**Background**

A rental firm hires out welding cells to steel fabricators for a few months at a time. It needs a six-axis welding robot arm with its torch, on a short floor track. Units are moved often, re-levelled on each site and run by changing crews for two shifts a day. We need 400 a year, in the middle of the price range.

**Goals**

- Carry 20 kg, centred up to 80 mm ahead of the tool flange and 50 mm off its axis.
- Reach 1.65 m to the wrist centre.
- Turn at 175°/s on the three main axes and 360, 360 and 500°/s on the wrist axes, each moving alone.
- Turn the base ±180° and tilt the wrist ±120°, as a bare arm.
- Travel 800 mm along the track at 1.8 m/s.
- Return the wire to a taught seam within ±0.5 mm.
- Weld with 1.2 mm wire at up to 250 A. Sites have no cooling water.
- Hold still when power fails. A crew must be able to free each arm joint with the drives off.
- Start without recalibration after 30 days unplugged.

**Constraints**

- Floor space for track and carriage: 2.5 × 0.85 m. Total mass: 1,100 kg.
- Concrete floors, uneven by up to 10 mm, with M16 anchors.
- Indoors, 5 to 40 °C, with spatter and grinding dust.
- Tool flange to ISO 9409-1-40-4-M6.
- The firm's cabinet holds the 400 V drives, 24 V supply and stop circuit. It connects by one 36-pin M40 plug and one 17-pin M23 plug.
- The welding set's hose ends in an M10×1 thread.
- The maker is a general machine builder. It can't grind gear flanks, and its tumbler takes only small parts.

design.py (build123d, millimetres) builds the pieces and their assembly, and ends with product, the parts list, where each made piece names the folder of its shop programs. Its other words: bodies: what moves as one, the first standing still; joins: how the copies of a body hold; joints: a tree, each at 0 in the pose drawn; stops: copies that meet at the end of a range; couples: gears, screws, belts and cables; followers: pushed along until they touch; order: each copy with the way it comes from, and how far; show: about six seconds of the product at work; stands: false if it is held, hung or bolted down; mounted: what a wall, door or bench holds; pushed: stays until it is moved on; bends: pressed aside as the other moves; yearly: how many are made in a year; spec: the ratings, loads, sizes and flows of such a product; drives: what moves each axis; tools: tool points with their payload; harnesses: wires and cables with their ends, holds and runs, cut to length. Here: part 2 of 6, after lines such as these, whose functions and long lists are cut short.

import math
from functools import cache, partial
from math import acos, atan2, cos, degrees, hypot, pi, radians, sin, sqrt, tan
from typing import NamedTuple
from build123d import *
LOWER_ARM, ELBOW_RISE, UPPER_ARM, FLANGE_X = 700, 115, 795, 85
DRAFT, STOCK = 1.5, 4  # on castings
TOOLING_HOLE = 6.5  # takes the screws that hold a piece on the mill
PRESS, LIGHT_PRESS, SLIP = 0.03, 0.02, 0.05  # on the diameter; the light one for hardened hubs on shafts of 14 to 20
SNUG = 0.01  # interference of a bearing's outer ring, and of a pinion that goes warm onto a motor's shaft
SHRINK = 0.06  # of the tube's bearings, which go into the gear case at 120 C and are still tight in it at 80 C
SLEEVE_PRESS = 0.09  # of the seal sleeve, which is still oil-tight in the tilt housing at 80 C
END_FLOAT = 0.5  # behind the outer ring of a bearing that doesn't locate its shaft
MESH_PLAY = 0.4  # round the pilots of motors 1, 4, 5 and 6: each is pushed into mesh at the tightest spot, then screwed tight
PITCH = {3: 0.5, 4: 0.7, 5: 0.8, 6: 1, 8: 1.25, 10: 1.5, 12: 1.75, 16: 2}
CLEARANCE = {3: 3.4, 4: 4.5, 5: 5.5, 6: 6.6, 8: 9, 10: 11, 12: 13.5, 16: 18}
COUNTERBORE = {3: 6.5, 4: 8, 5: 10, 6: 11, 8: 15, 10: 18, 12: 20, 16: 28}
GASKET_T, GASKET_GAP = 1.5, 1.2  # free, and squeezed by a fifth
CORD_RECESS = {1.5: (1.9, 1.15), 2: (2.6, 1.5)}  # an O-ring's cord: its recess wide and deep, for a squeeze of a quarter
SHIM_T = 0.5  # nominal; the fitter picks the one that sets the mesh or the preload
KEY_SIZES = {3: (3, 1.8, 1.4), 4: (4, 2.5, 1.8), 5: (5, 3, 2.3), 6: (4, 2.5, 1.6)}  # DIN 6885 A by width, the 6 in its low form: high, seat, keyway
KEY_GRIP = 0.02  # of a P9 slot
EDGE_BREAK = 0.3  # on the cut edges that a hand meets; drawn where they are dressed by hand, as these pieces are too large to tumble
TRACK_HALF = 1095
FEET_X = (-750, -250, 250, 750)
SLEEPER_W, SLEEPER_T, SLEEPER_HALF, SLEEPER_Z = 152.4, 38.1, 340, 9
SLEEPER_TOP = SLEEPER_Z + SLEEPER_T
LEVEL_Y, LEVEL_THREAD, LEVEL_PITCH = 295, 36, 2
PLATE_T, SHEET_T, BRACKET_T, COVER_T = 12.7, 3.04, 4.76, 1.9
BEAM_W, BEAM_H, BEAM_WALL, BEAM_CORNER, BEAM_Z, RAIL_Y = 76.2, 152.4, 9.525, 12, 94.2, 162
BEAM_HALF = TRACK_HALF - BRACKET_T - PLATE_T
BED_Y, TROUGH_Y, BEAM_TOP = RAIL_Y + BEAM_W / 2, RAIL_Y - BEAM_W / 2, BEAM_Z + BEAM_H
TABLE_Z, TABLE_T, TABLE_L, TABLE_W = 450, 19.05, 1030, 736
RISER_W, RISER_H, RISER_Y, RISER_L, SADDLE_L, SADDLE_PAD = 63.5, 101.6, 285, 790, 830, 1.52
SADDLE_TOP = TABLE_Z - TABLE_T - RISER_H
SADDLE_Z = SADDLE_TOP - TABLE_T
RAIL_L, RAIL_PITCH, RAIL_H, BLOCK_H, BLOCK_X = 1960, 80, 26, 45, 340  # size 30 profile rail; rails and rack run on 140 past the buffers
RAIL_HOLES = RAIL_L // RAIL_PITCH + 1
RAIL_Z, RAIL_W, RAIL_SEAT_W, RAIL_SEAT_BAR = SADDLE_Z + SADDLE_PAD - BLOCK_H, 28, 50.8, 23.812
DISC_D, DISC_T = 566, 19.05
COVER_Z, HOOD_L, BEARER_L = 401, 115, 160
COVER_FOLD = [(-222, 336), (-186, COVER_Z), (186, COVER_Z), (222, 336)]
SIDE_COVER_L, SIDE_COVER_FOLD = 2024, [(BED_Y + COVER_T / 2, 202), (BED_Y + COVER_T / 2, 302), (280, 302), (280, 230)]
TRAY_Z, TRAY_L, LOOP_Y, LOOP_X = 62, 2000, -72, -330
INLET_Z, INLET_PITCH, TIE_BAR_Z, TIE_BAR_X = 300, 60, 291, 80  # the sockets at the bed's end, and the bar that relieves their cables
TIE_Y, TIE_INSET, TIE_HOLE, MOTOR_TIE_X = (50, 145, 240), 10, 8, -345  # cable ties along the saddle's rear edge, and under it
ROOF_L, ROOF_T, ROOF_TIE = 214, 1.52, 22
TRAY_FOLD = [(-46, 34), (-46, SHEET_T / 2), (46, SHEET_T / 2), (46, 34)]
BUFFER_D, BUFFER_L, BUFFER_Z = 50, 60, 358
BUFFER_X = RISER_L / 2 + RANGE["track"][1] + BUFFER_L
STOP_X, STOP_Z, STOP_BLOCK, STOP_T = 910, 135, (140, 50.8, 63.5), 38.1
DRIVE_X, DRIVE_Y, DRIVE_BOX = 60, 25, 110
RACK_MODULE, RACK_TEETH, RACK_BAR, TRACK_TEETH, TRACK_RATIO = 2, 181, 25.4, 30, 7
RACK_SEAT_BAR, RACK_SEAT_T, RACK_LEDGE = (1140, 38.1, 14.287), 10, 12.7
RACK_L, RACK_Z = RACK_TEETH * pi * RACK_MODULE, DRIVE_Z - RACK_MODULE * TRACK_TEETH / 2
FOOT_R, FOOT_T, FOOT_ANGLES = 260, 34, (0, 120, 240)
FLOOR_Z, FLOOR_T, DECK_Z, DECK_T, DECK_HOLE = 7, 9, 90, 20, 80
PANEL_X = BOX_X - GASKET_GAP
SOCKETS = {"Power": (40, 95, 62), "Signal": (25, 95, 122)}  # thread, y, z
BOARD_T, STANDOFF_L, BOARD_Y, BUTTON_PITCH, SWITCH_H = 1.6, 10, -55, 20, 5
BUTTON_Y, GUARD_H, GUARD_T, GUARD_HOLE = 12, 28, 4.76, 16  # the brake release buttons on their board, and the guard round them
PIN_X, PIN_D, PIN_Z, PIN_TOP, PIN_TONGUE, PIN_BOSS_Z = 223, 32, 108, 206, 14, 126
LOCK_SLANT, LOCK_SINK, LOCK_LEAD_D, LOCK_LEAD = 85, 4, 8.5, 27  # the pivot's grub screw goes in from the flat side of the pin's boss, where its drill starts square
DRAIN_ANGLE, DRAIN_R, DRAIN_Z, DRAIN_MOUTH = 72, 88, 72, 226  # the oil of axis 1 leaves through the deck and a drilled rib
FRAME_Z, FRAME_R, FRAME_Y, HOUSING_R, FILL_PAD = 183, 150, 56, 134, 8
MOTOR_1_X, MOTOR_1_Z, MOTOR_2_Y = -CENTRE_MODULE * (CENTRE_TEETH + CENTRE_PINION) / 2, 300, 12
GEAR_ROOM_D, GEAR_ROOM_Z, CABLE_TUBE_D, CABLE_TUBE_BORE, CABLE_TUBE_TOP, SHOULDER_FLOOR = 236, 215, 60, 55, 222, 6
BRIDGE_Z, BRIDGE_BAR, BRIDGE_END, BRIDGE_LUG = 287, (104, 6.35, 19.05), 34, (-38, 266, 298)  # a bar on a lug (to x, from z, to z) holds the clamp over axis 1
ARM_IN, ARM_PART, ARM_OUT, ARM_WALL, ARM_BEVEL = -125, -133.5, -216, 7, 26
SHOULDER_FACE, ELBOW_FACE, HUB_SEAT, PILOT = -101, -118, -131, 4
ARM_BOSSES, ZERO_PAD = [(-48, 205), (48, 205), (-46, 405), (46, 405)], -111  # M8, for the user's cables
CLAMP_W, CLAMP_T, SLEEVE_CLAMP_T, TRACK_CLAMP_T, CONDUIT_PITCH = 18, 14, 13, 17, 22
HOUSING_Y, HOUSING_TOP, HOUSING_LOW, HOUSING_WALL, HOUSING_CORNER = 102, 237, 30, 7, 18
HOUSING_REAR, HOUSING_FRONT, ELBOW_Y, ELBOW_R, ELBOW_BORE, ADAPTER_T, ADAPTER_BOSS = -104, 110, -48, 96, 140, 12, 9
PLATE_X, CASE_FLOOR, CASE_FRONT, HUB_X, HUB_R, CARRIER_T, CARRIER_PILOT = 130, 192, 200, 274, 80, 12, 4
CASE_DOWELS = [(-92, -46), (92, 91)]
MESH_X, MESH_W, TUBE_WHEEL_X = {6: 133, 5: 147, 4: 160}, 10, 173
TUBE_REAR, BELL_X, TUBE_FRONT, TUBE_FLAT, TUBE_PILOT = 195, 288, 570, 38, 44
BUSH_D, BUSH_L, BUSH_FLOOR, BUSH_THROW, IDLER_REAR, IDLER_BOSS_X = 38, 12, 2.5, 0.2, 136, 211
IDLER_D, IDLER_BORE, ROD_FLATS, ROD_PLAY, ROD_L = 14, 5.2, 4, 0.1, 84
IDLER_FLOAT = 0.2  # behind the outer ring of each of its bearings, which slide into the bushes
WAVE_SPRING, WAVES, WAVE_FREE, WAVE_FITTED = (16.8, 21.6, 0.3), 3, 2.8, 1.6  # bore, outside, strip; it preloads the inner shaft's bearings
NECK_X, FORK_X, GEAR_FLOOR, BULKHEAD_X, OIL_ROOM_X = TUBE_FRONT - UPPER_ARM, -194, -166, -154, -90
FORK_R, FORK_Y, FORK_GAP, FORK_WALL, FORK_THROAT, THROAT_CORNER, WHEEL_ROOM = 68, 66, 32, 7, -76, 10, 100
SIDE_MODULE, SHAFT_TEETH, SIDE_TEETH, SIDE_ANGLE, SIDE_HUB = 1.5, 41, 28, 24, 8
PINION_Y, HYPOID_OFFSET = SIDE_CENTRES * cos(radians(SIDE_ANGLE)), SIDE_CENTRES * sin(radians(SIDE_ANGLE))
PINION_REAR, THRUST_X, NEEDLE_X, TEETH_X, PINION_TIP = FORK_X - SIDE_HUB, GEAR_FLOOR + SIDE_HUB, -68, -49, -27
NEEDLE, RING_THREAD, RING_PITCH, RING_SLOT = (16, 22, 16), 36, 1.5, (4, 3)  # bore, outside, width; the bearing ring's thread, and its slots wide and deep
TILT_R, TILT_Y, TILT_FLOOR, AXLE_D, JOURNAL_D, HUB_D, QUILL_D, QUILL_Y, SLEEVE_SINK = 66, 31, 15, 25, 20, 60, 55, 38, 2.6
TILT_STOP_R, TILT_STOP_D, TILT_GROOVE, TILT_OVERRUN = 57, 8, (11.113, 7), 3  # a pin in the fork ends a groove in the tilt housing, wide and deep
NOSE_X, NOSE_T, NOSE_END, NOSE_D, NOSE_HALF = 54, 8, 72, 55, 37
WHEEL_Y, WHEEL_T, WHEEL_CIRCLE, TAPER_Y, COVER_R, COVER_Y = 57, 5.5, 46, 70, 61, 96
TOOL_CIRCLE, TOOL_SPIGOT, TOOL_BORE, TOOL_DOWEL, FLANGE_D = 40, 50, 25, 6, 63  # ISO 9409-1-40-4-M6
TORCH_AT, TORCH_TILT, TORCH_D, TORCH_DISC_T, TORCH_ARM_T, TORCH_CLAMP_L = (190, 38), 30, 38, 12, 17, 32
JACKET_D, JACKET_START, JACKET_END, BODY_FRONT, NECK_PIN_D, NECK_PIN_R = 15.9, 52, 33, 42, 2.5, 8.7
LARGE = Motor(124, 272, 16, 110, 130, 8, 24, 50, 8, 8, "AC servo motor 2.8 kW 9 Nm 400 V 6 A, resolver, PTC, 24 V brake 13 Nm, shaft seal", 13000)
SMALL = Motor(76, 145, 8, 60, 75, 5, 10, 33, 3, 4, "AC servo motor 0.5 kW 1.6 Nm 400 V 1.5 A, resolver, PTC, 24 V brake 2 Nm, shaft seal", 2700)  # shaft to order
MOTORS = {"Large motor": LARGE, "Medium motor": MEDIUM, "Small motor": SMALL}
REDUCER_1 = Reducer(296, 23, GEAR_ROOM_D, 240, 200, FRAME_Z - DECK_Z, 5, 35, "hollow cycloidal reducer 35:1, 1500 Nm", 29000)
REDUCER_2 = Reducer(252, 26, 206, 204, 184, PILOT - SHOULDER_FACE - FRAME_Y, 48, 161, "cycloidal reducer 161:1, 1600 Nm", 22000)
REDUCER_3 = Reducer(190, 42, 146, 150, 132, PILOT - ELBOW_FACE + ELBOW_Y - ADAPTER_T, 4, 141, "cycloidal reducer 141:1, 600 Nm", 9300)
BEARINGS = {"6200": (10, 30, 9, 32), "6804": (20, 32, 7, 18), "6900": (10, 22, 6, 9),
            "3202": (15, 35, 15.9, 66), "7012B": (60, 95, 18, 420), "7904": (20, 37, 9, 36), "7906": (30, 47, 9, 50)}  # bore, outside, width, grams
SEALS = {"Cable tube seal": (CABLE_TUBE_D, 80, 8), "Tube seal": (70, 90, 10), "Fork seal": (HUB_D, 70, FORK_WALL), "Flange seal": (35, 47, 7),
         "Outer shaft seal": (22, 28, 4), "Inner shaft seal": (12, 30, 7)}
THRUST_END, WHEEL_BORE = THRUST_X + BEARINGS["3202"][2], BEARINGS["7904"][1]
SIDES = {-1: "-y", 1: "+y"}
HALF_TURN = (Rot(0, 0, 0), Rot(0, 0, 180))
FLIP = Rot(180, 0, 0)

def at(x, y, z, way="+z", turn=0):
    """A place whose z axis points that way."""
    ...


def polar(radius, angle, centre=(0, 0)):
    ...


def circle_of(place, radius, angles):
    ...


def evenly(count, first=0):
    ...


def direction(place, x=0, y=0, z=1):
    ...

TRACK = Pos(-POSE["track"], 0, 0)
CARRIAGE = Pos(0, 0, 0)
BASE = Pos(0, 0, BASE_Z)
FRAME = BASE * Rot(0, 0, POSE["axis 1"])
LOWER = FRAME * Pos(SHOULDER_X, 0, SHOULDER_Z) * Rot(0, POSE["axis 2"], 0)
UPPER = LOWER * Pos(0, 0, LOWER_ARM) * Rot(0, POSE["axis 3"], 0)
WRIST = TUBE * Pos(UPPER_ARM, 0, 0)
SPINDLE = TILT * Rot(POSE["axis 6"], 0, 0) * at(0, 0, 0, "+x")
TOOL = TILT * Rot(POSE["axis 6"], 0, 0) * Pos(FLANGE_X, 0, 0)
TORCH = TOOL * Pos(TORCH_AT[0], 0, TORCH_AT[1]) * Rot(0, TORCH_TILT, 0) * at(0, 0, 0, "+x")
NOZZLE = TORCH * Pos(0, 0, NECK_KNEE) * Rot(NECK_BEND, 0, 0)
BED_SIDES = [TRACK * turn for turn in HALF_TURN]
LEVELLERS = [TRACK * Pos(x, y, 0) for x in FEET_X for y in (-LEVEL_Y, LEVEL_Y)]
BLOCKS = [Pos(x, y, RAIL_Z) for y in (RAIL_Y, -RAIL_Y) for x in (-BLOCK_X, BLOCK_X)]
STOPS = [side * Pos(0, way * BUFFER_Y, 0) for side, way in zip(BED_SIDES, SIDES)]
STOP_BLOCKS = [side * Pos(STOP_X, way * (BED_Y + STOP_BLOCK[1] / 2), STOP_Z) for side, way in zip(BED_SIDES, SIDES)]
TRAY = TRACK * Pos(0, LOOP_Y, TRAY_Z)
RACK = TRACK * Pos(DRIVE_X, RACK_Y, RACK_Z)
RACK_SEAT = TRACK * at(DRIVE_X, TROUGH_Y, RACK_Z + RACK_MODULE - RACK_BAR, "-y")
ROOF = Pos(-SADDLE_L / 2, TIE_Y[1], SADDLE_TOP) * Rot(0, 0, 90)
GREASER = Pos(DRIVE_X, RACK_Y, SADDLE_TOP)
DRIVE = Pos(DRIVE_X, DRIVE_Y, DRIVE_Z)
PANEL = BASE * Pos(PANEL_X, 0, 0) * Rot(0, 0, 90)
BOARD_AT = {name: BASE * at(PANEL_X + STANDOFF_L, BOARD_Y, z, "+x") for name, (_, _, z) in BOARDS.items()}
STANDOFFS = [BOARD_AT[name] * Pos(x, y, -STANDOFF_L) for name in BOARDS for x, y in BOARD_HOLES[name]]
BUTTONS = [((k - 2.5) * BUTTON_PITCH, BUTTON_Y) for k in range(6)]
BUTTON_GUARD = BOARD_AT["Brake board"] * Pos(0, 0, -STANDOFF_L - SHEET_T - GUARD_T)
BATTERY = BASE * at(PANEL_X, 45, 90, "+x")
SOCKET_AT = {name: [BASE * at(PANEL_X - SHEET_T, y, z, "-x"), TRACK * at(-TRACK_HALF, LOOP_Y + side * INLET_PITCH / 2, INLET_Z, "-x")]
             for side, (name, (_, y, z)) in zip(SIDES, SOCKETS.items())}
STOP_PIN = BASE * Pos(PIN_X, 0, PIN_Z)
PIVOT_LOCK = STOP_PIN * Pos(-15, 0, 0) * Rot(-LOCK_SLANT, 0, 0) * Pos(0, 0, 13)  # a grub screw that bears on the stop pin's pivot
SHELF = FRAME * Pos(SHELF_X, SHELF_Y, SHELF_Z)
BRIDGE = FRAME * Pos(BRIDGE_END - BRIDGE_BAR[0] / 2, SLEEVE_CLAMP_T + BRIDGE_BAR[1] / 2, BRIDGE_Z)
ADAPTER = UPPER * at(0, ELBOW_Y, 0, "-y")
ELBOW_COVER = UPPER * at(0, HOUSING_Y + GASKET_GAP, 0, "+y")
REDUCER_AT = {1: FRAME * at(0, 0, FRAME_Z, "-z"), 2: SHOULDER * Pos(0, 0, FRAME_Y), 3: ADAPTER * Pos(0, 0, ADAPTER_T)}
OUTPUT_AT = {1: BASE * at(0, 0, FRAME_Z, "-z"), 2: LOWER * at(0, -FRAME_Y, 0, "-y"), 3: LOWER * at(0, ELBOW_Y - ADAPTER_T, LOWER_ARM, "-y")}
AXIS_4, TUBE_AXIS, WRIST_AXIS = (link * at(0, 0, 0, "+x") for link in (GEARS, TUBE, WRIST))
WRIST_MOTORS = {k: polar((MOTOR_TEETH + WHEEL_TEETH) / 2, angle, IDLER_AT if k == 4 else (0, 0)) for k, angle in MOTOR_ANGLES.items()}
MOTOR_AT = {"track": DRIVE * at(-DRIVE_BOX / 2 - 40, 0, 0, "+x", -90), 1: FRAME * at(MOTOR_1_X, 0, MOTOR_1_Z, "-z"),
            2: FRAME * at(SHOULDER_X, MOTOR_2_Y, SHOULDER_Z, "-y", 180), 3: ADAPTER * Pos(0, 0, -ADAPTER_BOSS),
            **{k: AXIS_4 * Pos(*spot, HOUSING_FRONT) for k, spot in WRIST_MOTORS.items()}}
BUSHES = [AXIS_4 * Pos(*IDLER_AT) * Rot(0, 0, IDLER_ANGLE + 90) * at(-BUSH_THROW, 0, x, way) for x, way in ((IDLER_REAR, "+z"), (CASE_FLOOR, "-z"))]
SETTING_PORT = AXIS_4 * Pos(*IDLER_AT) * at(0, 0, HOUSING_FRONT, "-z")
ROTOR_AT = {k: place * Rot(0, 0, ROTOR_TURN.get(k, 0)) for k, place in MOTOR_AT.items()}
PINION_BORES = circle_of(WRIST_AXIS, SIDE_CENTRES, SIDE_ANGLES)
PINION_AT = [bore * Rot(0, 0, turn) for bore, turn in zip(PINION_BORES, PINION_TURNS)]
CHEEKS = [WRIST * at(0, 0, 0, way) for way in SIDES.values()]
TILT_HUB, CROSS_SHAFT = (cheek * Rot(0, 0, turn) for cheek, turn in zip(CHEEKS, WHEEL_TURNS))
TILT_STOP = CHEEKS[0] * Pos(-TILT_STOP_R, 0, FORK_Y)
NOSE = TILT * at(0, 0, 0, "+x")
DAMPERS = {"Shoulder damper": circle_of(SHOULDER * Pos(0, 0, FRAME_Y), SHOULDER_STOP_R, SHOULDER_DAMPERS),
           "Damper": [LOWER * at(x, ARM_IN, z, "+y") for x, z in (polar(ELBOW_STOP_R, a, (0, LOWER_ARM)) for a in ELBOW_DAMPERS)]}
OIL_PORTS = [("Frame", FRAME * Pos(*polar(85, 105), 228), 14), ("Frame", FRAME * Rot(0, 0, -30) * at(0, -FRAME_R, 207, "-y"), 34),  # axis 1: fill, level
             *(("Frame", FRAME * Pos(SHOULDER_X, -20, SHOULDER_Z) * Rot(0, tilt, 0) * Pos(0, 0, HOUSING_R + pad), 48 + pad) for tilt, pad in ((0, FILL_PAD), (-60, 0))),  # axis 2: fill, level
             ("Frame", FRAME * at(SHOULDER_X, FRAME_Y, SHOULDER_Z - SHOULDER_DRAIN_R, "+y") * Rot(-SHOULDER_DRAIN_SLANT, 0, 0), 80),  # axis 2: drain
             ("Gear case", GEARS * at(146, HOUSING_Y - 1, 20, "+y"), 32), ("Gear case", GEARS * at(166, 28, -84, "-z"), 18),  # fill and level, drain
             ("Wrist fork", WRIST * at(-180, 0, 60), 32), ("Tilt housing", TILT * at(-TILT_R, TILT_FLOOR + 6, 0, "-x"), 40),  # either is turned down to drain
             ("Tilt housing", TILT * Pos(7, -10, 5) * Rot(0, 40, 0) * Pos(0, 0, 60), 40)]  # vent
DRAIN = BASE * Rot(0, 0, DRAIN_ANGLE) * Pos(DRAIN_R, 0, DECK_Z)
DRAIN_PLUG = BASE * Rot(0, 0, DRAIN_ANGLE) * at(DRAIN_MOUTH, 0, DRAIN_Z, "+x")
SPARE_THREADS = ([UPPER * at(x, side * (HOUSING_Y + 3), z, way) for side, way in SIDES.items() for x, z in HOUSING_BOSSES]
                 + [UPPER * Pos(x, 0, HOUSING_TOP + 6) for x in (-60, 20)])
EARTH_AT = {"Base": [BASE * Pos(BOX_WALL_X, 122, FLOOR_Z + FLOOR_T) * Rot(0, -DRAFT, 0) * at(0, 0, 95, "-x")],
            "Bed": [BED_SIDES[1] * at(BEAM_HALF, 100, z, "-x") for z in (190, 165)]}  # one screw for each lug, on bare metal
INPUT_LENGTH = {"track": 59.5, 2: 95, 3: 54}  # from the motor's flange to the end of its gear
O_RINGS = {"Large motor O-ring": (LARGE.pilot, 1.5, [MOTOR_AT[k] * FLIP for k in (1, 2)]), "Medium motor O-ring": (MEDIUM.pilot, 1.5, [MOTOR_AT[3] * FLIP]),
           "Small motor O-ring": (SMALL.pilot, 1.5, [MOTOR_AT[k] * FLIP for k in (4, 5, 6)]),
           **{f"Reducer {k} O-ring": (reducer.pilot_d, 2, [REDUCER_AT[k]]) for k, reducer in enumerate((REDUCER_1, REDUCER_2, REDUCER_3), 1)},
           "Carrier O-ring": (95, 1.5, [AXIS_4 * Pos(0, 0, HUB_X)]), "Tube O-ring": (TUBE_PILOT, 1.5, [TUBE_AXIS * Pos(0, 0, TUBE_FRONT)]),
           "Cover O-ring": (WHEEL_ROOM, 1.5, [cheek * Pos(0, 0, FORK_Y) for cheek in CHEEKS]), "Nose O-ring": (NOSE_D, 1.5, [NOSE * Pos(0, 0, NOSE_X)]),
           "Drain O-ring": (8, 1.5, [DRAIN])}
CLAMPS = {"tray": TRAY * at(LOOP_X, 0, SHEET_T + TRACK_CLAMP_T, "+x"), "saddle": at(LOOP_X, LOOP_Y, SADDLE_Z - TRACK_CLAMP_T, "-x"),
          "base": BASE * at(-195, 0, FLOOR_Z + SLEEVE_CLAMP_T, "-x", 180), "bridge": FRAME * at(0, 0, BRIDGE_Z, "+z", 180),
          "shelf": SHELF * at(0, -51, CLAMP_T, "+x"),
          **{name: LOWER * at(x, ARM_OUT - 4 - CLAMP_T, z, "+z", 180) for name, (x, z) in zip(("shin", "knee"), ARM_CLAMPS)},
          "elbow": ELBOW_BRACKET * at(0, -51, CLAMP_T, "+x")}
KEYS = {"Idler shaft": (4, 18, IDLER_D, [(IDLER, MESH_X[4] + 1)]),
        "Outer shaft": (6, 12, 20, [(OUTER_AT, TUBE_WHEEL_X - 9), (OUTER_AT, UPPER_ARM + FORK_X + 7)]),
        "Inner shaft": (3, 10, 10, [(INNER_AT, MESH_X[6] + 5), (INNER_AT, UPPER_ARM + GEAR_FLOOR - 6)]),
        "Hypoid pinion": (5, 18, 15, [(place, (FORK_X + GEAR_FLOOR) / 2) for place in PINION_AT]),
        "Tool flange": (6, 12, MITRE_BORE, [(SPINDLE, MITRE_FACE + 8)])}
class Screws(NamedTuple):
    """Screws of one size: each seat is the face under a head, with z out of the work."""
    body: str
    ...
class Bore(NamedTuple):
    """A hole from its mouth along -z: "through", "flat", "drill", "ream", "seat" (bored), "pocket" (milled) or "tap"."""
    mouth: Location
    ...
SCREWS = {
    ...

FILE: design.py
    "Torch clamp screw": Screws("flange", 5, 25, 16, [TORCH * at(x, 15.5, z, "+y") for x in (-24, 24) for z in (-8, 8)], 12),
}


def clear(*names, past=0):
    """The clearance holes and counterbores of these screws."""
    holes = []
    for s in map(SCREWS.get, names):
        holes += [Bore(seat * Pos(0, 0, s.sink), COUNTERBORE[s.d], s.sink, "flat") for seat in s.seats if s.sink]
        holes += [Bore(seat, CLEARANCE[s.d], s.grip + past) for seat in s.seats]
    return holes


def tapped(*names, through=0):
    """The threads of these screws: two pitches past their tips, or through a wall that thick."""
    return [Bore(seat * Pos(0, 0, -s.grip), s.d, through or s.length - s.grip + 2 * PITCH[s.d], "tap", PITCH[s.d], not through)
            for s in map(SCREWS.get, names) for seat in s.seats]


def bearing_seat(mouth, number, fit=-SNUG, spring=0):
    """A bored seat, with room for a spring under the outer ring, or else a relief under the inner one."""
    _, outside, width, _ = BEARINGS[number]
    return [Bore(mouth, outside + fit, width + spring, "seat")] + ([] if spring else [Bore(mouth, outside - 4, width + 1.5, "flat")])


def recesses(*names, play=0):
    return [Bore(mouth, bore + play + 2 * CORD_RECESS[cord][0], CORD_RECESS[cord][1], "pocket" if bore > 20 else "flat") for bore, cord, mouths in map(O_RINGS.get, names) for mouth in mouths]


def oil_ports(name):
    return [hole for piece, place, depth in OIL_PORTS if piece == name for hole in (Bore(place * Pos(0, 0, 1), 10, 13 if depth > 20 else depth + 1, "tap", 1), Bore(place, 9, depth))]


def stud_hole(place, d, depth):
    return Bore(place, d, depth, "tap", PITCH[d], True)


PLATE_DOWELS = [AXIS_4 * Pos(y, 30, PLATE_X) for y in (-90, 90)]
NECK_DOWELS = [WRIST_AXIS * Pos(*polar(52, a), FORK_X) for a in (150, 330)]
TOOL_PIN = SPINDLE * Pos(0, -TOOL_CIRCLE / 2, FLANGE_X)
WHEEL_DOWELS = circle_of(TILT_HUB * Pos(0, 0, TILT_Y), WHEEL_CIRCLE / 2, (90, 270))  # through wheel and hub into the housing
TORCH_PIN, NECK_PIN = TORCH * at(0, -TORCH_D / 2, 0, "+y"), TORCH * Pos(0, NECK_PIN_R, BODY_FRONT)  # torch and neck go back to the same tool point
HOUSING_DOWELS = [AXIS_4 * Pos(y, z, HOUSING_FRONT) for y, z in CASE_DOWELS]
ARM_DOWELS = [LOWER * at(x, face - PILOT, z, "+y") for x, face, z in ((78, SHOULDER_FACE, 0), (56, ELBOW_FACE, LOWER_ARM))]
# two pins of 12 stand in the top of each, from the saddle up to the robot's feet
STACK_DOWELS = {"Saddle": [turn * Pos(160, RISER_Y, SADDLE_TOP) for turn in HALF_TURN], "Riser": [turn * Pos(160, RISER_Y, TABLE_Z - TABLE_T) for turn in HALF_TURN],
                "Table": circle_of(Pos(0, 0, TABLE_Z), 200, (90, 270)), "Adapter disc": [BASE * Rot(0, 0, angle) * Pos(FOOT_R, 22 * side, 0) for angle, side in zip(FOOT_ANGLES[1:], SIDES)]}
# The second pin of these pairs is a diamond pin, whose lands stand across the line to the round dowel or the pilot: diameter, length, pairs
DIAMOND_PINS = {"Large diamond pin": (12, 26, [STACK_DOWELS["Table"], STACK_DOWELS["Adapter disc"]]),
                "Diamond pin": (6, 18, [[place * FLIP for place in PLATE_DOWELS], NECK_DOWELS, HOUSING_DOWELS]),
                "Arm dowel": (8, 22, [(LOWER, ARM_DOWELS[0]), (LOWER * Pos(0, 0, LOWER_ARM), ARM_DOWELS[1])])}
LARGE_DOWELS = [*STACK_DOWELS["Saddle"], *STACK_DOWELS["Riser"], STACK_DOWELS["Table"][0], STACK_DOWELS["Adapter disc"][0]]


def dowel_holes(places, d, length, over=False):
    """For dowels that stand half in the piece under a joint, and half in the one over it."""
    return [Bore(place * FLIP if over else place, d, length / 2 + 1, "ream", blind=True) for place in places]


def stack_holes(name, under=None):
    return dowel_holes(STACK_DOWELS.get(name, []), 12, 24) + dowel_holes(STACK_DOWELS.get(under, []), 12, 24, True)


# each drilled piece: where its first copy stands, and its holes there
DRILLED = {
    "Sleeper": (TRACK * Pos(FEET_X[0], 0, SLEEPER_Z), [Bore(p * Pos(0, 0, SLEEPER_TOP), LEVEL_THREAD, SLEEPER_T, "tap", LEVEL_PITCH) for p in LEVELLERS[:2]]),
    "Lock nut": (Location(), [Bore(p, 6, 12) for p in circle_of(Pos(0, 0, 12), 32, evenly(4, 45))]),  # for a pin spanner
    "Beam": (TRACK * Pos(0, RAIL_Y, BEAM_Z + BEAM_H / 2), tapped("Side cover screw", through=BEAM_WALL)[:5]),
    "Rail seat": (TRACK * Pos(0, RAIL_Y, BEAM_TOP), tapped("Rail screw", through=RAIL_Z - BEAM_TOP)[:RAIL_HOLES]),
    "Rack seat": (RACK_SEAT, tapped("Rack screw", through=RACK_SEAT_T)),
    "End wall": (TRACK * at(BEAM_HALF, 0, 0, "+x"), tapped("End plate screw", through=PLATE_T)[:4]
                 + [Bore(TRACK * BED_SIDES[1].inverse() * place, 6, PLATE_T, "tap", PITCH[6]) for place in EARTH_AT["Bed"]]),
    "End plate": (TRACK * at(TRACK_HALF - BRACKET_T, 0, 0, "+x"), clear("End plate screw")[:4]),
    "Socket plate": (BED_SIDES[1] * at(TRACK_HALF - BRACKET_T, 0, 0, "+x"), clear("End plate screw")[4:] + [Bore(SOCKET_AT[n][1], d + 0.5, BRACKET_T) for n, (d, _, _) in SOCKETS.items()]),
    "Cover bearer": (TRACK * Pos(TRACK_HALF - BRACKET_T - BEARER_L / 2, 0, COVER_Z - COVER_T / 2 - BRACKET_T), tapped("Top cover screw", through=BRACKET_T)[:2]),
    "Top cover": (TRACK, clear("Top cover screw")),
    "Cable tray": (TRAY, tapped("Tray chain screw", through=SHEET_T)),
    "Energy chain": (CARRIAGE, clear("Tray chain screw", "Saddle chain screw")),
    "Side cover": (TRACK, clear("Side cover screw")[:5]),
    "Stop block": (STOP_BLOCKS[0], tapped("Stop screw", through=STOP_BLOCK[1])[:2]),
    "Buffer bracket": (STOPS[0], clear("Stop screw") + [stud_hole(STOPS[0] * at(BUFFER_X, 0, BUFFER_Z, "-x"), 10, 24)]),
    "Buffer bracket left": (STOPS[1], clear("Stop screw") + [stud_hole(STOPS[1] * at(BUFFER_X, 0, BUFFER_Z, "-x"), 10, 24)]),
    "Rail": (TRACK * Pos(0, RAIL_Y, RAIL_Z), clear("Rail screw")),
    "Rail block": (BLOCKS[0], tapped("Block screw", through=10)[:4]),
    "Rack": (RACK, clear("Rack screw")),
    "Saddle": (Pos(0, 0, SADDLE_Z), clear("Block screw", "Gearbox screw") + tapped("Table screw", through=TABLE_T) + tapped("Saddle clamp screw", "Saddle chain screw", "Harness guard screw")
               + stack_holes("Saddle") + [Bore(GREASER, 10, TABLE_T, "tap", 1)] + [Bore(Pos(TIE_INSET - SADDLE_L / 2, y, SADDLE_TOP), TIE_HOLE, TABLE_T) for y in TIE_Y]
               + [Bore(Pos(MOTOR_TIE_X, DRIVE_Y + k * CONDUIT_PITCH, SADDLE_TOP), TIE_HOLE, TABLE_T) for k in (-1, 0, 1)]),
    "Harness guard": (ROOF, clear("Harness guard screw") + [Bore(ROOF * Pos(y - TIE_Y[1], out, ROOF_T), TIE_HOLE, ROOF_T) for y in TIE_Y for out in (-TIE_INSET, ROOF_TIE)]),
    "Riser": (Pos(0, RISER_Y, SADDLE_TOP + RISER_H / 2), clear("Table screw") + stack_holes("Riser", "Saddle")),
    "Gearbox shim": (Pos(DRIVE_X, DRIVE_Y, SADDLE_Z), clear("Gearbox screw")),
    "Table": (Pos(0, 0, TABLE_Z - TABLE_T), clear("Table screw") + tapped("Disc screw", through=TABLE_T) + tapped("Skirt screw") + stack_holes("Table", "Riser")),
    "Skirt": (CARRIAGE, clear("Skirt screw")[:4]),
    "Adapter disc": (Pos(0, 0, TABLE_Z), clear("Disc screw") + tapped("Foot screw", through=DISC_T) + stack_holes("Adapter disc", "Table")),
    "Track gearbox": (DRIVE, tapped("Gearbox screw", "Track motor screw")),
    "Base": (BASE, clear("Foot screw", "Deck screw") + tapped("Hatch screw", through=FLOOR_T) + tapped("Panel screw", "Base earth screw")
             + stack_holes("Base", "Adapter disc") + recesses("Drain O-ring")
             + [Bore(DRAIN, 8, DECK_Z - DRAIN_Z), Bore(DRAIN_PLUG * Pos(0, 0, 1), 16, 15, "tap", 1.5), Bore(DRAIN_PLUG, 14.5, DRAIN_MOUTH - DRAIN_R + 2, "drill", blind=True)]
             + [Bore(BASE * Pos(0, 0, DECK_Z + STOCK), REDUCER_1.output_d, STOCK, "pocket"), Bore(BASE * Pos(0, 0, DECK_Z), DECK_HOLE, DECK_T, "pocket"),
                Bore(STOP_PIN * at(23, 0, 0, "+x"), 10.03, 44, "ream", blind=True), Bore(PIVOT_LOCK * Pos(0, 0, LOCK_SINK), 8, LOCK_SINK + 10.5, "tap", PITCH[8]),
                Bore(PIVOT_LOCK * Pos(0, 0, LOCK_SINK + LOCK_LEAD), LOCK_LEAD_D, LOCK_LEAD, "drill", blind=True)]),
    "Hatch cover": (BASE * Pos(0, 0, FLOOR_Z - SHEET_T), clear("Hatch screw")),
    "Panel gasket": (BASE * at(PANEL_X, 0, 0, "+x"), clear("Panel screw", past=1)),
    "Connector panel": (PANEL, clear("Panel screw") + [Bore(place, CLEARANCE[3], SHEET_T) for place in STANDOFFS] + tapped("Battery screw", through=SHEET_T)
                        + [Bore(SOCKET_AT[n][0], d + 0.5, SHEET_T) for n, (d, _, _) in SOCKETS.items()]
                        + [Bore(BOARD_AT["Brake board"] * Pos(x, y, -STANDOFF_L), 11, SHEET_T) for x, y in BUTTONS]),
    "Button guard": (BUTTON_GUARD, clear("Button guard screw") + [Bore(BUTTON_GUARD * Pos(x, y, GUARD_T), GUARD_HOLE, GUARD_T) for x, y in BUTTONS]),
    "Battery": (BATTERY, clear("Battery screw")),
    "Stop pin": (STOP_PIN, [Bore(STOP_PIN * at(PIN_TONGUE / 2, 0, 0, "+x"), 10.2, PIN_TONGUE)]),
    "Stop pin pivot": (Location(), [stud_hole(Pos(0, 0, 40), 6, 10)]),
    **{name: (DAMPERS[name][0], clear(screw)[::2]) for name, screw in zip(DAMPERS, ("Shoulder damper screw", "Elbow damper screw"))},
    **{f"{name} rotor": (Location(), [stud_hole(Pos(0, 0, motor.reach), motor.centre, 2.5 * motor.centre)]) for name, motor in MOTORS.items()},
    **{f"Input {axis}": (ROTOR_AT[axis], clear(f"Rotor {axis} screw")) for axis in INPUT_LENGTH},
    "Reducer 1 case": (REDUCER_AT[1], clear("Frame screw")),
    "Reducer 2 case": (REDUCER_AT[2], clear("Shoulder case screw")),
    "Reducer 3 case": (REDUCER_AT[3], clear("Elbow case screw")),
    "Reducer 1 output": (OUTPUT_AT[1], tapped("Deck screw") + [Bore(DRAIN * FLIP, 8, 30, "flat")]),
    "Reducer 2 output": (OUTPUT_AT[2], tapped("Shoulder screw") + dowel_holes(ARM_DOWELS[:1], 8, 20, True)),
    "Reducer 3 output": (OUTPUT_AT[3], tapped("Elbow screw") + dowel_holes(ARM_DOWELS[1:], 8, 20, True)),
    "Frame": (FRAME, tapped("Frame screw", "Motor 1 screw", "Motor 2 screw", "Shoulder case screw", "Shoulder damper screw", "Shelf screw") + tapped("Bridge screw", through=SLEEVE_CLAMP_T + 6)
              + recesses("Reducer 1 O-ring", "Reducer 2 O-ring") + recesses("Large motor O-ring", play=MESH_PLAY)
              + [Bore(REDUCER_AT[1], GEAR_ROOM_D, GEAR_ROOM_Z - FRAME_Z, "pocket"), Bore(FRAME * at(0, 0, GEAR_ROOM_Z, "-z"), *SEALS["Cable tube seal"][1:], "seat"),
                 Bore(FRAME * at(0, 0, GEAR_ROOM_Z + 8, "-z"), CABLE_TUBE_D + 4, 10, "pocket"), Bore(MOTOR_AT[1] * FLIP, LARGE.pilot + MESH_PLAY, 5, "pocket"),
                 Bore(REDUCER_AT[2], REDUCER_2.pilot_d, 8, "pocket"), Bore(MOTOR_AT[2] * at(0, 0, -STOCK, "-z"), 166, STOCK, "pocket"),
                 Bore(MOTOR_AT[2] * FLIP, LARGE.pilot, MOTOR_2_Y + SHOULDER_FLOOR, "pocket"),
                 *(Bore(p, TOOLING_HOLE, 46) for p in circle_of(FRAME * Pos(0, 0, 227), 134, (-90, 90, 120))), *oil_ports("Frame")]),
    "Cable bridge": (BRIDGE, clear("Bridge screw") + tapped("Bridge clamp screw", through=BRIDGE_BAR[1])),
    "Cable bracket": (SHELF, clear("Shelf screw") + tapped("Shelf clamp screw", through=BRACKET_T)),
    "Clamp half": (CLAMPS["shelf"], clear("Shelf clamp screw")),
    "Sleeve clamp half": (CLAMPS["bridge"], clear("Bridge clamp screw")),
    "Track clamp half": (CLAMPS["saddle"], clear("Saddle clamp screw")),
    "Lower arm": (LOWER, clear("Shoulder screw", "Elbow screw") + tapped("Arm clamp screw", through=ARM_WALL + 4) + tapped("Elbow damper screw") + dowel_holes(ARM_DOWELS, 8, 20)
                  + [b for x, z in ARM_BOSSES for b in (Bore(LOWER * at(x, ARM_OUT - 7, z, "-y"), 8, ARM_WALL + 7, "tap", PITCH[8]), Bore(LOWER * at(x, ARM_IN, z, "+y"), TOOLING_HOLE, ARM_WALL))]
                  + [Bore(LOWER * at(0, SHOULDER_FACE, 0, "+y"), REDUCER_2.output_d, PILOT, "pocket"), Bore(LOWER * at(0, ELBOW_FACE, LOWER_ARM, "+y"), REDUCER_3.output_d, PILOT, "pocket")]),
    "Motor adapter": (ADAPTER, clear("Elbow case screw") + tapped("Motor 3 screw")),
    "Arm housing": (UPPER, tapped("Elbow case screw", "Rear cover screw", "Gear case screw") + tapped("Elbow cover screw", through=10) + tapped("Bracket screw", through=HOUSING_WALL + 2)
                    + dowel_holes(HOUSING_DOWELS, 6, 16) + [Bore(ADAPTER, ELBOW_BORE, 26, "pocket"), *(Bore(place, 8, HOUSING_WALL + 3 if k < 6 else 15, "tap", PITCH[8]) for k, place in enumerate(SPARE_THREADS))]),
    "Elbow gasket": (ELBOW_COVER * Pos(0, 0, -GASKET_GAP), clear("Elbow cover screw")),
    "Elbow cover": (ELBOW_COVER, clear("Elbow cover screw")),
    "Rear gasket": (UPPER * at(HOUSING_REAR - GASKET_T, 0, 0, "+x"), clear("Rear cover screw")),
    "Rear cover": (UPPER * at(HOUSING_REAR - GASKET_GAP, 0, 0, "-x", 180), clear("Rear cover screw")),
    "Motor plate": (AXIS_4, clear("Gear case screw") + tapped("Motor 4 screw", "Motor 5 screw", "Motor 6 screw") + dowel_holes(PLATE_DOWELS, 6, 16) + dowel_holes(HOUSING_DOWELS, 6, 16, True)
                    + [b for k in (4, 5, 6) for b in (Bore(MOTOR_AT[k] * FLIP, SMALL.pilot + MESH_PLAY, 5, "pocket"), Bore(AXIS_4 * Pos(*WRIST_MOTORS[k], PLATE_X), 24, PLATE_X - HOUSING_FRONT))]
                    + bearing_seat(AXIS_4 * Pos(0, 0, PLATE_X), "6900", SNUG, WAVE_FITTED) + recesses("Small motor O-ring", play=MESH_PLAY)
                    + [Bore(BUSHES[0] * Pos(0, 0, PLATE_X - IDLER_REAR), BUSH_D, BUSH_L + PLATE_X - IDLER_REAR, "seat"), Bore(SETTING_PORT, 10, IDLER_REAR - BUSH_L - HOUSING_FRONT, "tap", 1)]),
    "Idler bush": (Location(), [Bore(Pos(BUSH_THROW, 0, 0), BEARINGS["6200"][1] + SNUG, BEARINGS["6200"][2] + IDLER_FLOAT, "seat"), Bore(Pos(BUSH_THROW, 0, BUSH_FLOOR - BUSH_L), ROD_FLATS, BUSH_FLOOR)]),
    "Gear case": (AXIS_4, clear("Gear case screw") + tapped("Carrier screw") + dowel_holes(PLATE_DOWELS, 6, 16, True)
                  + [Bore(AXIS_4 * Pos(0, 0, HUB_X), 95 - SHRINK, HUB_X - CASE_FRONT, "seat"), Bore(AXIS_4 * Pos(0, 0, CASE_FRONT), 87, 9, "pocket")]
                  + [Bore(BUSHES[1], BUSH_D, BUSH_L, "seat")] + oil_ports("Gear case") + recesses("Carrier O-ring")),
    "Seal carrier": (AXIS_4 * Pos(0, 0, HUB_X), clear("Carrier screw")),
    "Tube wheel": (TUBE_AXIS * Pos(0, 0, TUBE_WHEEL_X), clear("Tube wheel screw")),
    "Tube": (TUBE_AXIS, tapped("Tube wheel screw", "Neck screw") + [Bore(TUBE_AXIS * Pos(0, 0, TUBE_FRONT), TUBE_PILOT, 6, "seat")] + recesses("Tube O-ring")),
    "Wrist neck": (WRIST_AXIS, clear("Neck screw", "Fork screw") + dowel_holes(NECK_DOWELS, 6, 16)
                   + [Bore(WRIST_AXIS * Pos(0, 0, FORK_X), 32 - SNUG, 7 + END_FLOAT, "seat"), Bore(WRIST_AXIS * Pos(0, 0, FORK_X - 7), SEALS["Outer shaft seal"][1], 30, "seat")]
                   + [b for p in PINION_BORES for b in (Bore(p * Pos(0, 0, FORK_X), 25, SIDE_HUB + 3, "flat"), Bore(p * Pos(0, 0, PINION_REAR - 3), 13, 3.5, "flat"))]),

    "Wrist fork": (WRIST, tapped("Fork screw", "Wrist cover screw") + dowel_holes(NECK_DOWELS, 6, 16, True) + oil_ports("Wrist fork") + recesses("Cover O-ring")
                   + [Bore(WRIST_AXIS * at(0, 0, FORK_X, "-z"), 67, GEAR_FLOOR - FORK_X, "pocket"), *bearing_seat(WRIST_AXIS * at(0, 0, GEAR_FLOOR, "-z"), "6900", SNUG)]
                   + [Bore(p * at(0, 0, x0, "-z"), d, x1 - x0, *kind) for p in PINION_BORES for d, x0, x1, *kind in (
                       (47, FORK_X, GEAR_FLOOR, "pocket"), (BEARINGS["3202"][1] + SNUG, GEAR_FLOOR, THRUST_END + SHIM_T, "seat"), (RING_THREAD, GEAR_FLOOR, THRUST_X, "tap", RING_PITCH),
                       (29, THRUST_END + SHIM_T, THRUST_END + 8, "flat"), (NEEDLE[1] - LIGHT_PRESS, OIL_ROOM_X - 1, NEEDLE_X + NEEDLE[2], "ream", 0, True), (17, NEEDLE_X + NEEDLE[2], PINION_TIP - 1, "flat"))]
                   + [Bore(TILT_STOP, TILT_STOP_D, FORK_Y - FORK_GAP, "ream"), *(Bore(WRIST_AXIS * at(0, z, GEAR_FLOOR, "-z"), 8, BULKHEAD_X - GEAR_FLOOR + 1) for z in (-26, 26)),
                      *(Bore(c * Pos(-42, 14, PINION_Y + 1) * Rot(0, 76, 0), 6, 54) for c in CHEEKS)]  # oil ways through the bulkhead, and on to the wheels
                   + [b for c in CHEEKS for b in (Bore(c * Pos(0, 0, FORK_Y + 20), 2 * COVER_R + 2, 20, "pocket"), Bore(c * Pos(0, 0, FORK_Y), WHEEL_ROOM, FORK_Y - FORK_GAP - FORK_WALL, "seat"),
                                                  Bore(c * Pos(0, 0, FORK_GAP + FORK_WALL), *SEALS["Fork seal"][1:], "seat"))]),
    "Wrist cover": (CHEEKS[0], clear("Wrist cover screw")),
    "Tilt hub": (TILT_HUB, clear("Tilt hub screw") + tapped("Tilt wheel screw") + [Bore(p * Pos(0, 0, WHEEL_Y - TILT_Y), 5, WHEEL_Y - TILT_Y, "ream") for p in WHEEL_DOWELS]),
    "Hypoid wheel": (TILT_HUB, clear("Tilt hub screw", "Tilt wheel screw") + [Bore(p * Pos(0, 0, WHEEL_Y + WHEEL_T - TILT_Y), 5, WHEEL_T) for p in WHEEL_DOWELS]),
    "Hypoid pinion": (PINION_AT[0], tapped("Pinion 5 screw")),
    "Cross shaft": (CROSS_SHAFT, clear("Cross shaft screw")),
    "Cross mitre gear": (CROSS_SHAFT, tapped("Cross shaft screw", through=7)),
    "Tilt housing": (TILT_HUB, tapped("Tilt hub screw", "Nose screw") + recesses("Nose O-ring") + oil_ports("Tilt housing") + [Bore(p, 5, 9, "ream", blind=True) for p in WHEEL_DOWELS]
                     + [Bore(CROSS_SHAFT * Pos(0, 0, TILT_FLOOR), AXLE_D + SNUG, TILT_Y + TILT_FLOOR + 0.5, "seat"), Bore(CROSS_SHAFT * Pos(0, 0, TILT_Y), HUB_D - SLIP - SLEEVE_PRESS, SLEEVE_SINK, "seat"),
                        Bore(CROSS_SHAFT * Pos(0, 0, TILT_Y - SLEEVE_SINK), QUILL_D + 1, TILT_Y - SLEEVE_SINK - TILT_FLOOR, "pocket"),
                        Bore(NOSE * Pos(0, 0, NOSE_X), NOSE_D, NOSE_X - TILT_FLOOR, "seat")]),
    "Nose ring": (NOSE, clear("Nose screw")),
    "Tool flange": (SPINDLE, tapped("Tool screw", through=11) + tapped("Flange mitre screw") + [Bore(TOOL_PIN, TOOL_DOWEL, 8.5, "ream", blind=True)]),
    "Torch disc": (SPINDLE * Pos(0, 0, FLANGE_X), clear("Tool screw", "Torch arm screw") + [Bore(TOOL_PIN * Pos(0, 0, TORCH_DISC_T), TOOL_DOWEL, TORCH_DISC_T, "ream")]),
    "Torch arm": (TOOL * at(0, 0, 0, "-y"), tapped("Torch arm screw", "Torch foot screw")),
    "Torch clamp": (TORCH, clear("Torch foot screw") + tapped("Torch clamp screw") + [Bore(TORCH_PIN * Pos(0, 0, 0.5), 4, 8, "ream", blind=True)]),
    "Torch sleeve": (TORCH, [Bore(TORCH_PIN * FLIP, 4, 3, "ream", blind=True)]),
    "Torch body": (TORCH, dowel_holes([NECK_PIN], NECK_PIN_D, 8)),
    "Neck ferrule": (TORCH, dowel_holes([NECK_PIN], NECK_PIN_D + LIGHT_PRESS, 8, True)),
    "Torch clamp cap": (TORCH, clear("Torch clamp screw")),
    "Diffuser": (NOZZLE, [Bore(NOZZLE * Rot(0, 0, a) * at(6, 0, 65, "+x"), 2, 4.5) for a in evenly(4)]),
}


def holes_of(name):
    """A piece's holes in its own coordinates."""
    place, holes = DRILLED.get(name, (None, []))
    return [hole._replace(mouth=place.inverse() * hole.mouth) for hole in holes]


def core_drill(hole):
    """Diameter and depth of the drill that goes before a tap or reamer."""
    if hole.kind == "tap":
        return round(hole.d - hole.pitch + 0.01, 1), hole.depth + 2 * hole.pitch
    return (hole.d - 0.2 if hole.d < 13 else round(hole.d) - 0.5, hole.depth + 0.55) if hole.kind == "ream" else (hole.d, hole.depth)


# ================================================================ features
def outline(corners, place=Plane.XY):
    """A polygon; a third number on a corner is its radius."""
    with BuildSketch(place) as sketch:
        Polygon(*[c[:2] for c in corners], align=None)
        for x, y, radius in (c for c in corners if len(c) > 2):
            fillet(sketch.vertices().sort_by_distance((x, y, 0))[0], radius)
    return sketch.sketch


def oblong(x0, x1, y0, y1, *radius):
    return [(x0, y0, *radius), (x1, y0, *radius), (x1, y1, *radius), (x0, y1, *radius)]


def chamfered(profile):
    """The corners of a turned section (radius, z); a third number on a corner is its chamfer."""
    corners = []
    for before, corner, after in zip([profile[-1], *profile], profile, [*profile[1:], profile[0]]):
        here = Vector(corner[:2])
        ends = [here + (Vector(other[:2]) - here).normalized() * corner[2] for other in (before, after)] if len(corner) > 2 else [here]
        corners += [(p.X, p.Y) for p in ends]
    return corners


def spin(profile, place=Location(), mode=Mode.ADD):
    """Revolves a section about the z axis of a place."""
    revolve(outline(chamfered(profile), Plane(place * Plane.XZ.location)), Axis(place), mode=mode)


def rod(d, z0, z1, place=Location(), mode=Mode.ADD):
    with Locations(place * Pos(0, 0, (z0 + z1) / 2)):
        Cylinder(d / 2, abs(z1 - z0), mode=mode)


def slab(corners, z0, z1, place=Location(), mode=Mode.ADD):
    extrude(outline(corners, Plane(place * Pos(0, 0, z0))), z1 - z0, dir=direction(place), mode=mode)


def moulded(corners, up, down=0, place=Location(), edge=0, angle=DRAFT, mode=Mode.ADD):
    """An outline on the parting plane, drawn up and down with draft, and rounded at its far edges."""
    with BuildPart(mode=Mode.PRIVATE) as lump:
        for depth, way in ((up, 1), (down, -1)):
            if depth:
                with BuildPart(mode=Mode.PRIVATE) as half:
                    slab(corners, 0, depth)
                    draft(half.faces().filter_by(Plane.XY, reverse=True), Plane.XY, angle)
                    if edge:
                        fillet(half.edges().group_by(Axis.Z)[-1], edge)
                add(half.part if way > 0 else half.part.mirror(Plane.XY))
    add(place * lump.part, mode=mode)


def boss(d, z0, z1, place, mode=Mode.ADD):
    """A round boss with draft and a broken edge."""
    spin([(0, z0), (d / 2, z0), (d / 2 - abs(z1 - z0) * tan(radians(2)), z1, 1.5), (0, z1)], place, mode)


def cast_section(half, low, high, corner):
    """A rounded oblong whose top and bottom fall away from the parting at x = 0."""
    drop = half * tan(radians(DRAFT))
    return [(0, low), (half, low + drop, corner), (half, high - drop, corner), (0, high), (-half, high - drop, corner), (-half, low + drop, corner)]


@cache
def hole_shape(*sizes):
    hole = Bore(Location(), *sizes)
    profile = [(0, 0), (hole.d / 2, 0), (hole.d / 2, -hole.depth), (0, -hole.depth)]
    if hole.blind:
        d, depth = core_drill(hole)
        profile[3:] = [(d / 2, -hole.depth), (d / 2, -depth)] * (d < hole.d) + [(0, -depth - (0.3 if hole.kind == "drill" else 0.18) * d)]
    return turned(profile)


def cut_holes(name):
    """Cuts the holes that DRILLED lists for a piece, those of one size at a time."""
    sizes = {}
    for hole in holes_of(name):
        sizes.setdefault(hole.d, []).append(hole.mouth * hole_shape(*hole[1:]))
    for cutters in sizes.values():
        add(cutters, mode=Mode.SUBTRACT)


def turned(profile, name=None):
    """A turned piece with its holes and key seats."""
    with BuildPart(mode=Mode.PRIVATE) as piece:
        spin(profile)
        cut_holes(name)
        key_seats(name)
    return piece.part


def plate(corners, thickness, name=None, window=None, edge=0):
    """A flat piece, cut from plate; edge gives the break round its outline."""
    with BuildPart() as piece:
        slab(corners, 0, thickness)
        if edge:
            chamfer(piece.faces().filter_by(Plane.XY).edges(), edge)
        if window:
            slab(window, 0, thickness, mode=Mode.SUBTRACT)
        cut_holes(name)
    return piece.part


def folded(fold, thickness, length, name=None, edge=0):
    """Sheet along x, bent at an inside radius of 1.25 thicknesses; fold gives the corners (y, z) of its middle surface, and edge the break on its four cut sides."""
    spots = [Vector(c) for c in fold]
    runs = [(b - a).normalized() for a, b in zip(spots, spots[1:])]
    faces = {1: [], -1: []}
    for spot, before, after in zip(spots, [runs[0], *runs], [*runs, runs[-1]]):
        left = Vector(-before.Y - after.Y, before.X + after.X) / (1 + before.dot(after))
        bend = before.cross(after).Z
        for side, corners in faces.items():
            corner = spot + left * (side * thickness / 2)
            radius = [thickness * (1.25 if bend * side > 0 else 2.25)] if abs(bend) > 0.01 else []
            corners.append((corner.X, corner.Y, *radius))
    with BuildPart() as piece:
        slab(faces[-1] + faces[1][::-1], -length / 2, length / 2, at(0, 0, 0, "+x"))
        if edge:
            across = piece.edges().filter_by(lambda line: abs(line.length - thickness) < 0.001)
            cut_sides = piece.faces().filter_by(lambda face: any(line in across for line in face.edges()))
            chamfer(cut_sides.edges() - across, edge)
        cut_holes(name)
    return piece.part


def key_places(name):
    """Where each key of a shaft lies on it."""
    width, _, d, seats = KEYS[name]
    return [at(d / 2 - KEY_SIZES[width][1], 0, z, "+x") for _, z in seats]


def key_seats(name):
    if name in KEYS:
        for place in key_places(name):
            add(place * make_key(name, KEY_GRIP), mode=Mode.SUBTRACT)


def keyway_for(width, d):
    return width, d / 2 + KEY_SIZES[width][2]


# Backlash on each gear, of the module. The arm's gears have enough for their growth and run-out in hardening, as the shop can't grind flanks
BACKLASH, RACK_BACKLASH = 0.05, 0.02


class Gear(NamedTuple):
    """Spur teeth from z0 to z1 on a turned blank; keyway: its width, and how far it reaches from the axis."""
    module: float
    teeth: int
    z0: float
    z1: float
    blank: list
    keyway: tuple = ()
    backlash: float = BACKLASH


def tip_radius(module, teeth):
    return module * (teeth / 2 + 1)


def half_tooth_angle(module, teeth, radius, backlash):
    """Half the angle that an involute tooth of 20 degrees takes up at a radius."""
    angle = acos(min(module * teeth / 2 * cos(radians(20)) / radius, 1))
    return degrees((pi / 2 - backlash) / teeth + tan(radians(20)) - radians(20) - tan(angle) + angle)


def tooth_gaps(module, teeth, backlash):
    """All that lies outside the teeth; one tooth stands on +x."""
    pitch, half_tooth = module * teeth / 2, partial(half_tooth_angle, module, teeth, backlash=backlash)
    base, root, tip = pitch * cos(radians(20)), pitch - 1.25 * module, pitch + 1.1 * module
    start = max(base, root) if base > root + 0.1 * module else root
    edges = []
    for middle in evenly(teeth):
        for side in (-1, 1):
            foot, *flank = (polar(r, middle + side * half_tooth(r)) for r in (root, start, pitch, tip))
            edges += [Edge.make_three_point_arc(*flank)] + ([Edge.make_line(foot, flank[0])] if start > root else [])
        edges.append(Edge.make_line(polar(tip, middle - half_tooth(tip)), polar(tip, middle + half_tooth(tip))))
        edges.append(Edge.make_line(polar(root, middle + half_tooth(root)), polar(root, middle + 360 / teeth - half_tooth(root))))
    return Face(Wire.make_circle(tip + module), [Wire(edges)])


def spur_gear(gear, name=None):
    with BuildPart() as piece:
        spin(gear.blank)
        extrude(Pos(0, 0, gear.z0) * tooth_gaps(gear.module, gear.teeth, gear.backlash), gear.z1 - gear.z0, dir=(0, 0, 1), mode=Mode.SUBTRACT)
        if gear.keyway:
            width, reach = gear.keyway
            ends = [corner[1] for corner in gear.blank]
            slab(oblong(0, reach, -width / 2, width / 2), min(ends), max(ends), mode=Mode.SUBTRACT)
        cut_holes(name)
        key_seats(name)
    return piece.part


# ================================================================ track: bed, covers and carriage
def bar(length, width, height, name=None):
    """A length of flat bar along x, about its middle."""
    with BuildPart() as piece:
        Box(length, width, height)
        cut_holes(name)
    return piece.part


def make_sleeper():
    return plate(oblong(-SLEEPER_W / 2, SLEEPER_W / 2, -SLEEPER_HALF, SLEEPER_HALF), SLEEPER_T, "Sleeper")


def make_gusset():
    side = [(SLEEPER_HALF, SLEEPER_TOP), (SLEEPER_HALF, 52), (BED_Y + 14, 184), (BED_Y, 184), (BED_Y, BEAM_Z), (TROUGH_Y + 6, BEAM_Z), (TROUGH_Y + 6, TRAY_Z, 7)]
    return plate(side + [(-y, *rest) for y, *rest in side[::-1]], PLATE_T)


def make_beam():
    with BuildPart() as beam:
        with BuildSketch(Plane.YZ):
            RectangleRounded(BEAM_W, BEAM_H, BEAM_CORNER)
            RectangleRounded(BEAM_W - 2 * BEAM_WALL, BEAM_H - 2 * BEAM_WALL, BEAM_CORNER - BEAM_WALL, mode=Mode.SUBTRACT)
        extrude(amount=BEAM_HALF, both=True)
        cut_holes("Beam")
    return beam.part


def make_rail_seat():
    """The rail is pushed against its shoulder"""
    with BuildPart() as seat:
        slab(oblong(-RAIL_L / 2, RAIL_L / 2, -RAIL_SEAT_W / 2, RAIL_SEAT_W / 2), 0, RAIL_SEAT_BAR)
        slab(oblong(-RAIL_L / 2, RAIL_L / 2, -RAIL_SEAT_W / 2, RAIL_W / 2), RAIL_Z - BEAM_TOP, RAIL_SEAT_BAR, mode=Mode.SUBTRACT)
        cut_holes("Rail seat")
    return seat.part


def make_rack_seat():
    """The rack stands on its ledge, along the x axis"""
    length, high, thick = RACK_SEAT_BAR
    with BuildPart() as seat:
        slab(oblong(-length / 2, length / 2, -RACK_LEDGE, high - RACK_LEDGE), 0, thick)
        slab(oblong(-length / 2, length / 2, 0, high), RACK_SEAT_T, thick, mode=Mode.SUBTRACT)
        cut_holes("Rack seat")
    return seat.part


def make_end_wall():
    return plate(oblong(-BED_Y, BED_Y, BEAM_Z, BEAM_TOP, 12), PLATE_T, "End wall", oblong(-115, -30, 114, 234, 12))


def make_stop_block():
    return bar(*STOP_BLOCK, "Stop block")


def make_end_plate(name="End plate"):
    (y0, z0), (y1, z1) = COVER_FOLD[3], COVER_FOLD[2]
    side = [(214, BEAM_Z, 5), (y0 - 0.9, z0 - 0.4), (y1 - 0.6, z1 - COVER_T / 2, 3)]
    return plate(side + [(-y, *rest) for y, *rest in side[::-1]], BRACKET_T, name, edge=EDGE_BREAK)


def make_socket_plate():
    return make_end_plate("Socket plate")


def make_cover_bearer():
    return plate(oblong(-BEARER_L / 2, BEARER_L / 2, -170, 170), BRACKET_T, "Cover bearer")


def make_end_hood():
    return folded(COVER_FOLD, COVER_T, HOOD_L, edge=EDGE_BREAK)


def make_top_cover():
    return folded(COVER_FOLD, COVER_T, 2 * (TRACK_HALF - HOOD_L - 1), "Top cover", EDGE_BREAK)


def make_side_cover():
    return folded(SIDE_COVER_FOLD, COVER_T, SIDE_COVER_L, "Side cover", EDGE_BREAK)


def make_cable_tray():
    return folded(TRAY_FOLD, SHEET_T, TRAY_L, "Cable tray")


def make_tie_bar():
    """A bridge behind the sockets, with a hammer-headed finger under each cable."""
    y, root, neck, tip = INLET_PITCH / 2, TIE_BAR_X - 14, TIE_BAR_X + 14, TIE_BAR_X + 20
    finger = [(root, y - 5), (neck, y - 5), (neck, y - 9), (tip, y - 9, 2), (tip, y + 9, 2), (neck, y + 9), (neck, y + 5), (root, y + 5)]
    side = [*finger, (root, 74, 6), (0, 74), (0, 62), (root - 14, 62, 4)]
    return plate(side + [(x, -y, *rest) for x, y, *rest in side[::-1]], BRACKET_T)


LEVELLER = [(9, 0, 1), (LEVEL_THREAD / 2, 0, 2), (LEVEL_THREAD / 2, 56), (16, 56), (16, 62), (28, 62, 1), (28, 104, 2), (18, 104, 1), (18, 86), (9, 86)]
LOCK_NUT = [(LEVEL_THREAD / 2, 0), (38, 0, 1), (38, 12, 1), (LEVEL_THREAD / 2, 12)]
LEVELLER_SLOT = (10, 8)  # wide, deep


def make_levelling_screw():
    """Hollow, for an M16 floor anchor."""
    with BuildPart() as screw:
        spin(LEVELLER)
        slab(oblong(-30, 30, -LEVELLER_SLOT[0] / 2, LEVELLER_SLOT[0] / 2), 104 - LEVELLER_SLOT[1], 104, mode=Mode.SUBTRACT)
    return screw.part


def make_lock_nut():
    return turned(LOCK_NUT, "Lock nut")


def make_buffer_bracket(name="Buffer bracket"):
    """A hook that gives way when the carriage runs onto its buffer."""
    hook = [(BUFFER_X, BUFFER_Z + 21), (1052, BUFFER_Z + 21, 4), (1052, 50, 50), (935, 50, 45), (935, 103, 6), (840, 103), (840, 167), (982, 167, 6),
            (982, 96, 15), (1014, 96, 15), (1014, BUFFER_Z - 21, 8), (BUFFER_X, BUFFER_Z - 21)]
    with BuildPart() as bracket:
        slab(hook, -STOP_T / 2, STOP_T / 2, at(0, 0, 0, "-y"))
        chamfer(bracket.faces().filter_by(Plane.XZ).edges(), EDGE_BREAK)
        cut_holes(name)
    return bracket.part


def make_buffer_bracket_left():
    return make_buffer_bracket("Buffer bracket left")


def make_rack():
    """Its pitch line is the x axis, with a gap at x = 0."""
    m = RACK_MODULE
    half_gap = lambda z: (pi / 2 + RACK_BACKLASH) * m / 2 + z * tan(radians(20))
    with BuildPart() as rack:
        slab(oblong(-RACK_L / 2, RACK_L / 2, -RACK_BAR / 2, RACK_BAR / 2), m - RACK_BAR, m)
        cut_holes("Rack")
        with BuildSketch(Plane.XZ):
            with GridLocations(pi * m, 1, RACK_TEETH, 1):
                Polygon(*[(side * half_gap(z), z) for side, z in ((-1, -1.25 * m), (1, -1.25 * m), (1, 1.1 * m), (-1, 1.1 * m))], align=None)
        extrude(amount=RACK_BAR, both=True, mode=Mode.SUBTRACT)
    return rack.part


SADDLE_PADS = [oblong(x - a, x + a, y - b, y + b, 10) for (x, y, _), a, b in [*((block.position, 55, 33) for block in BLOCKS), (DRIVE.position, 58, 58)]]
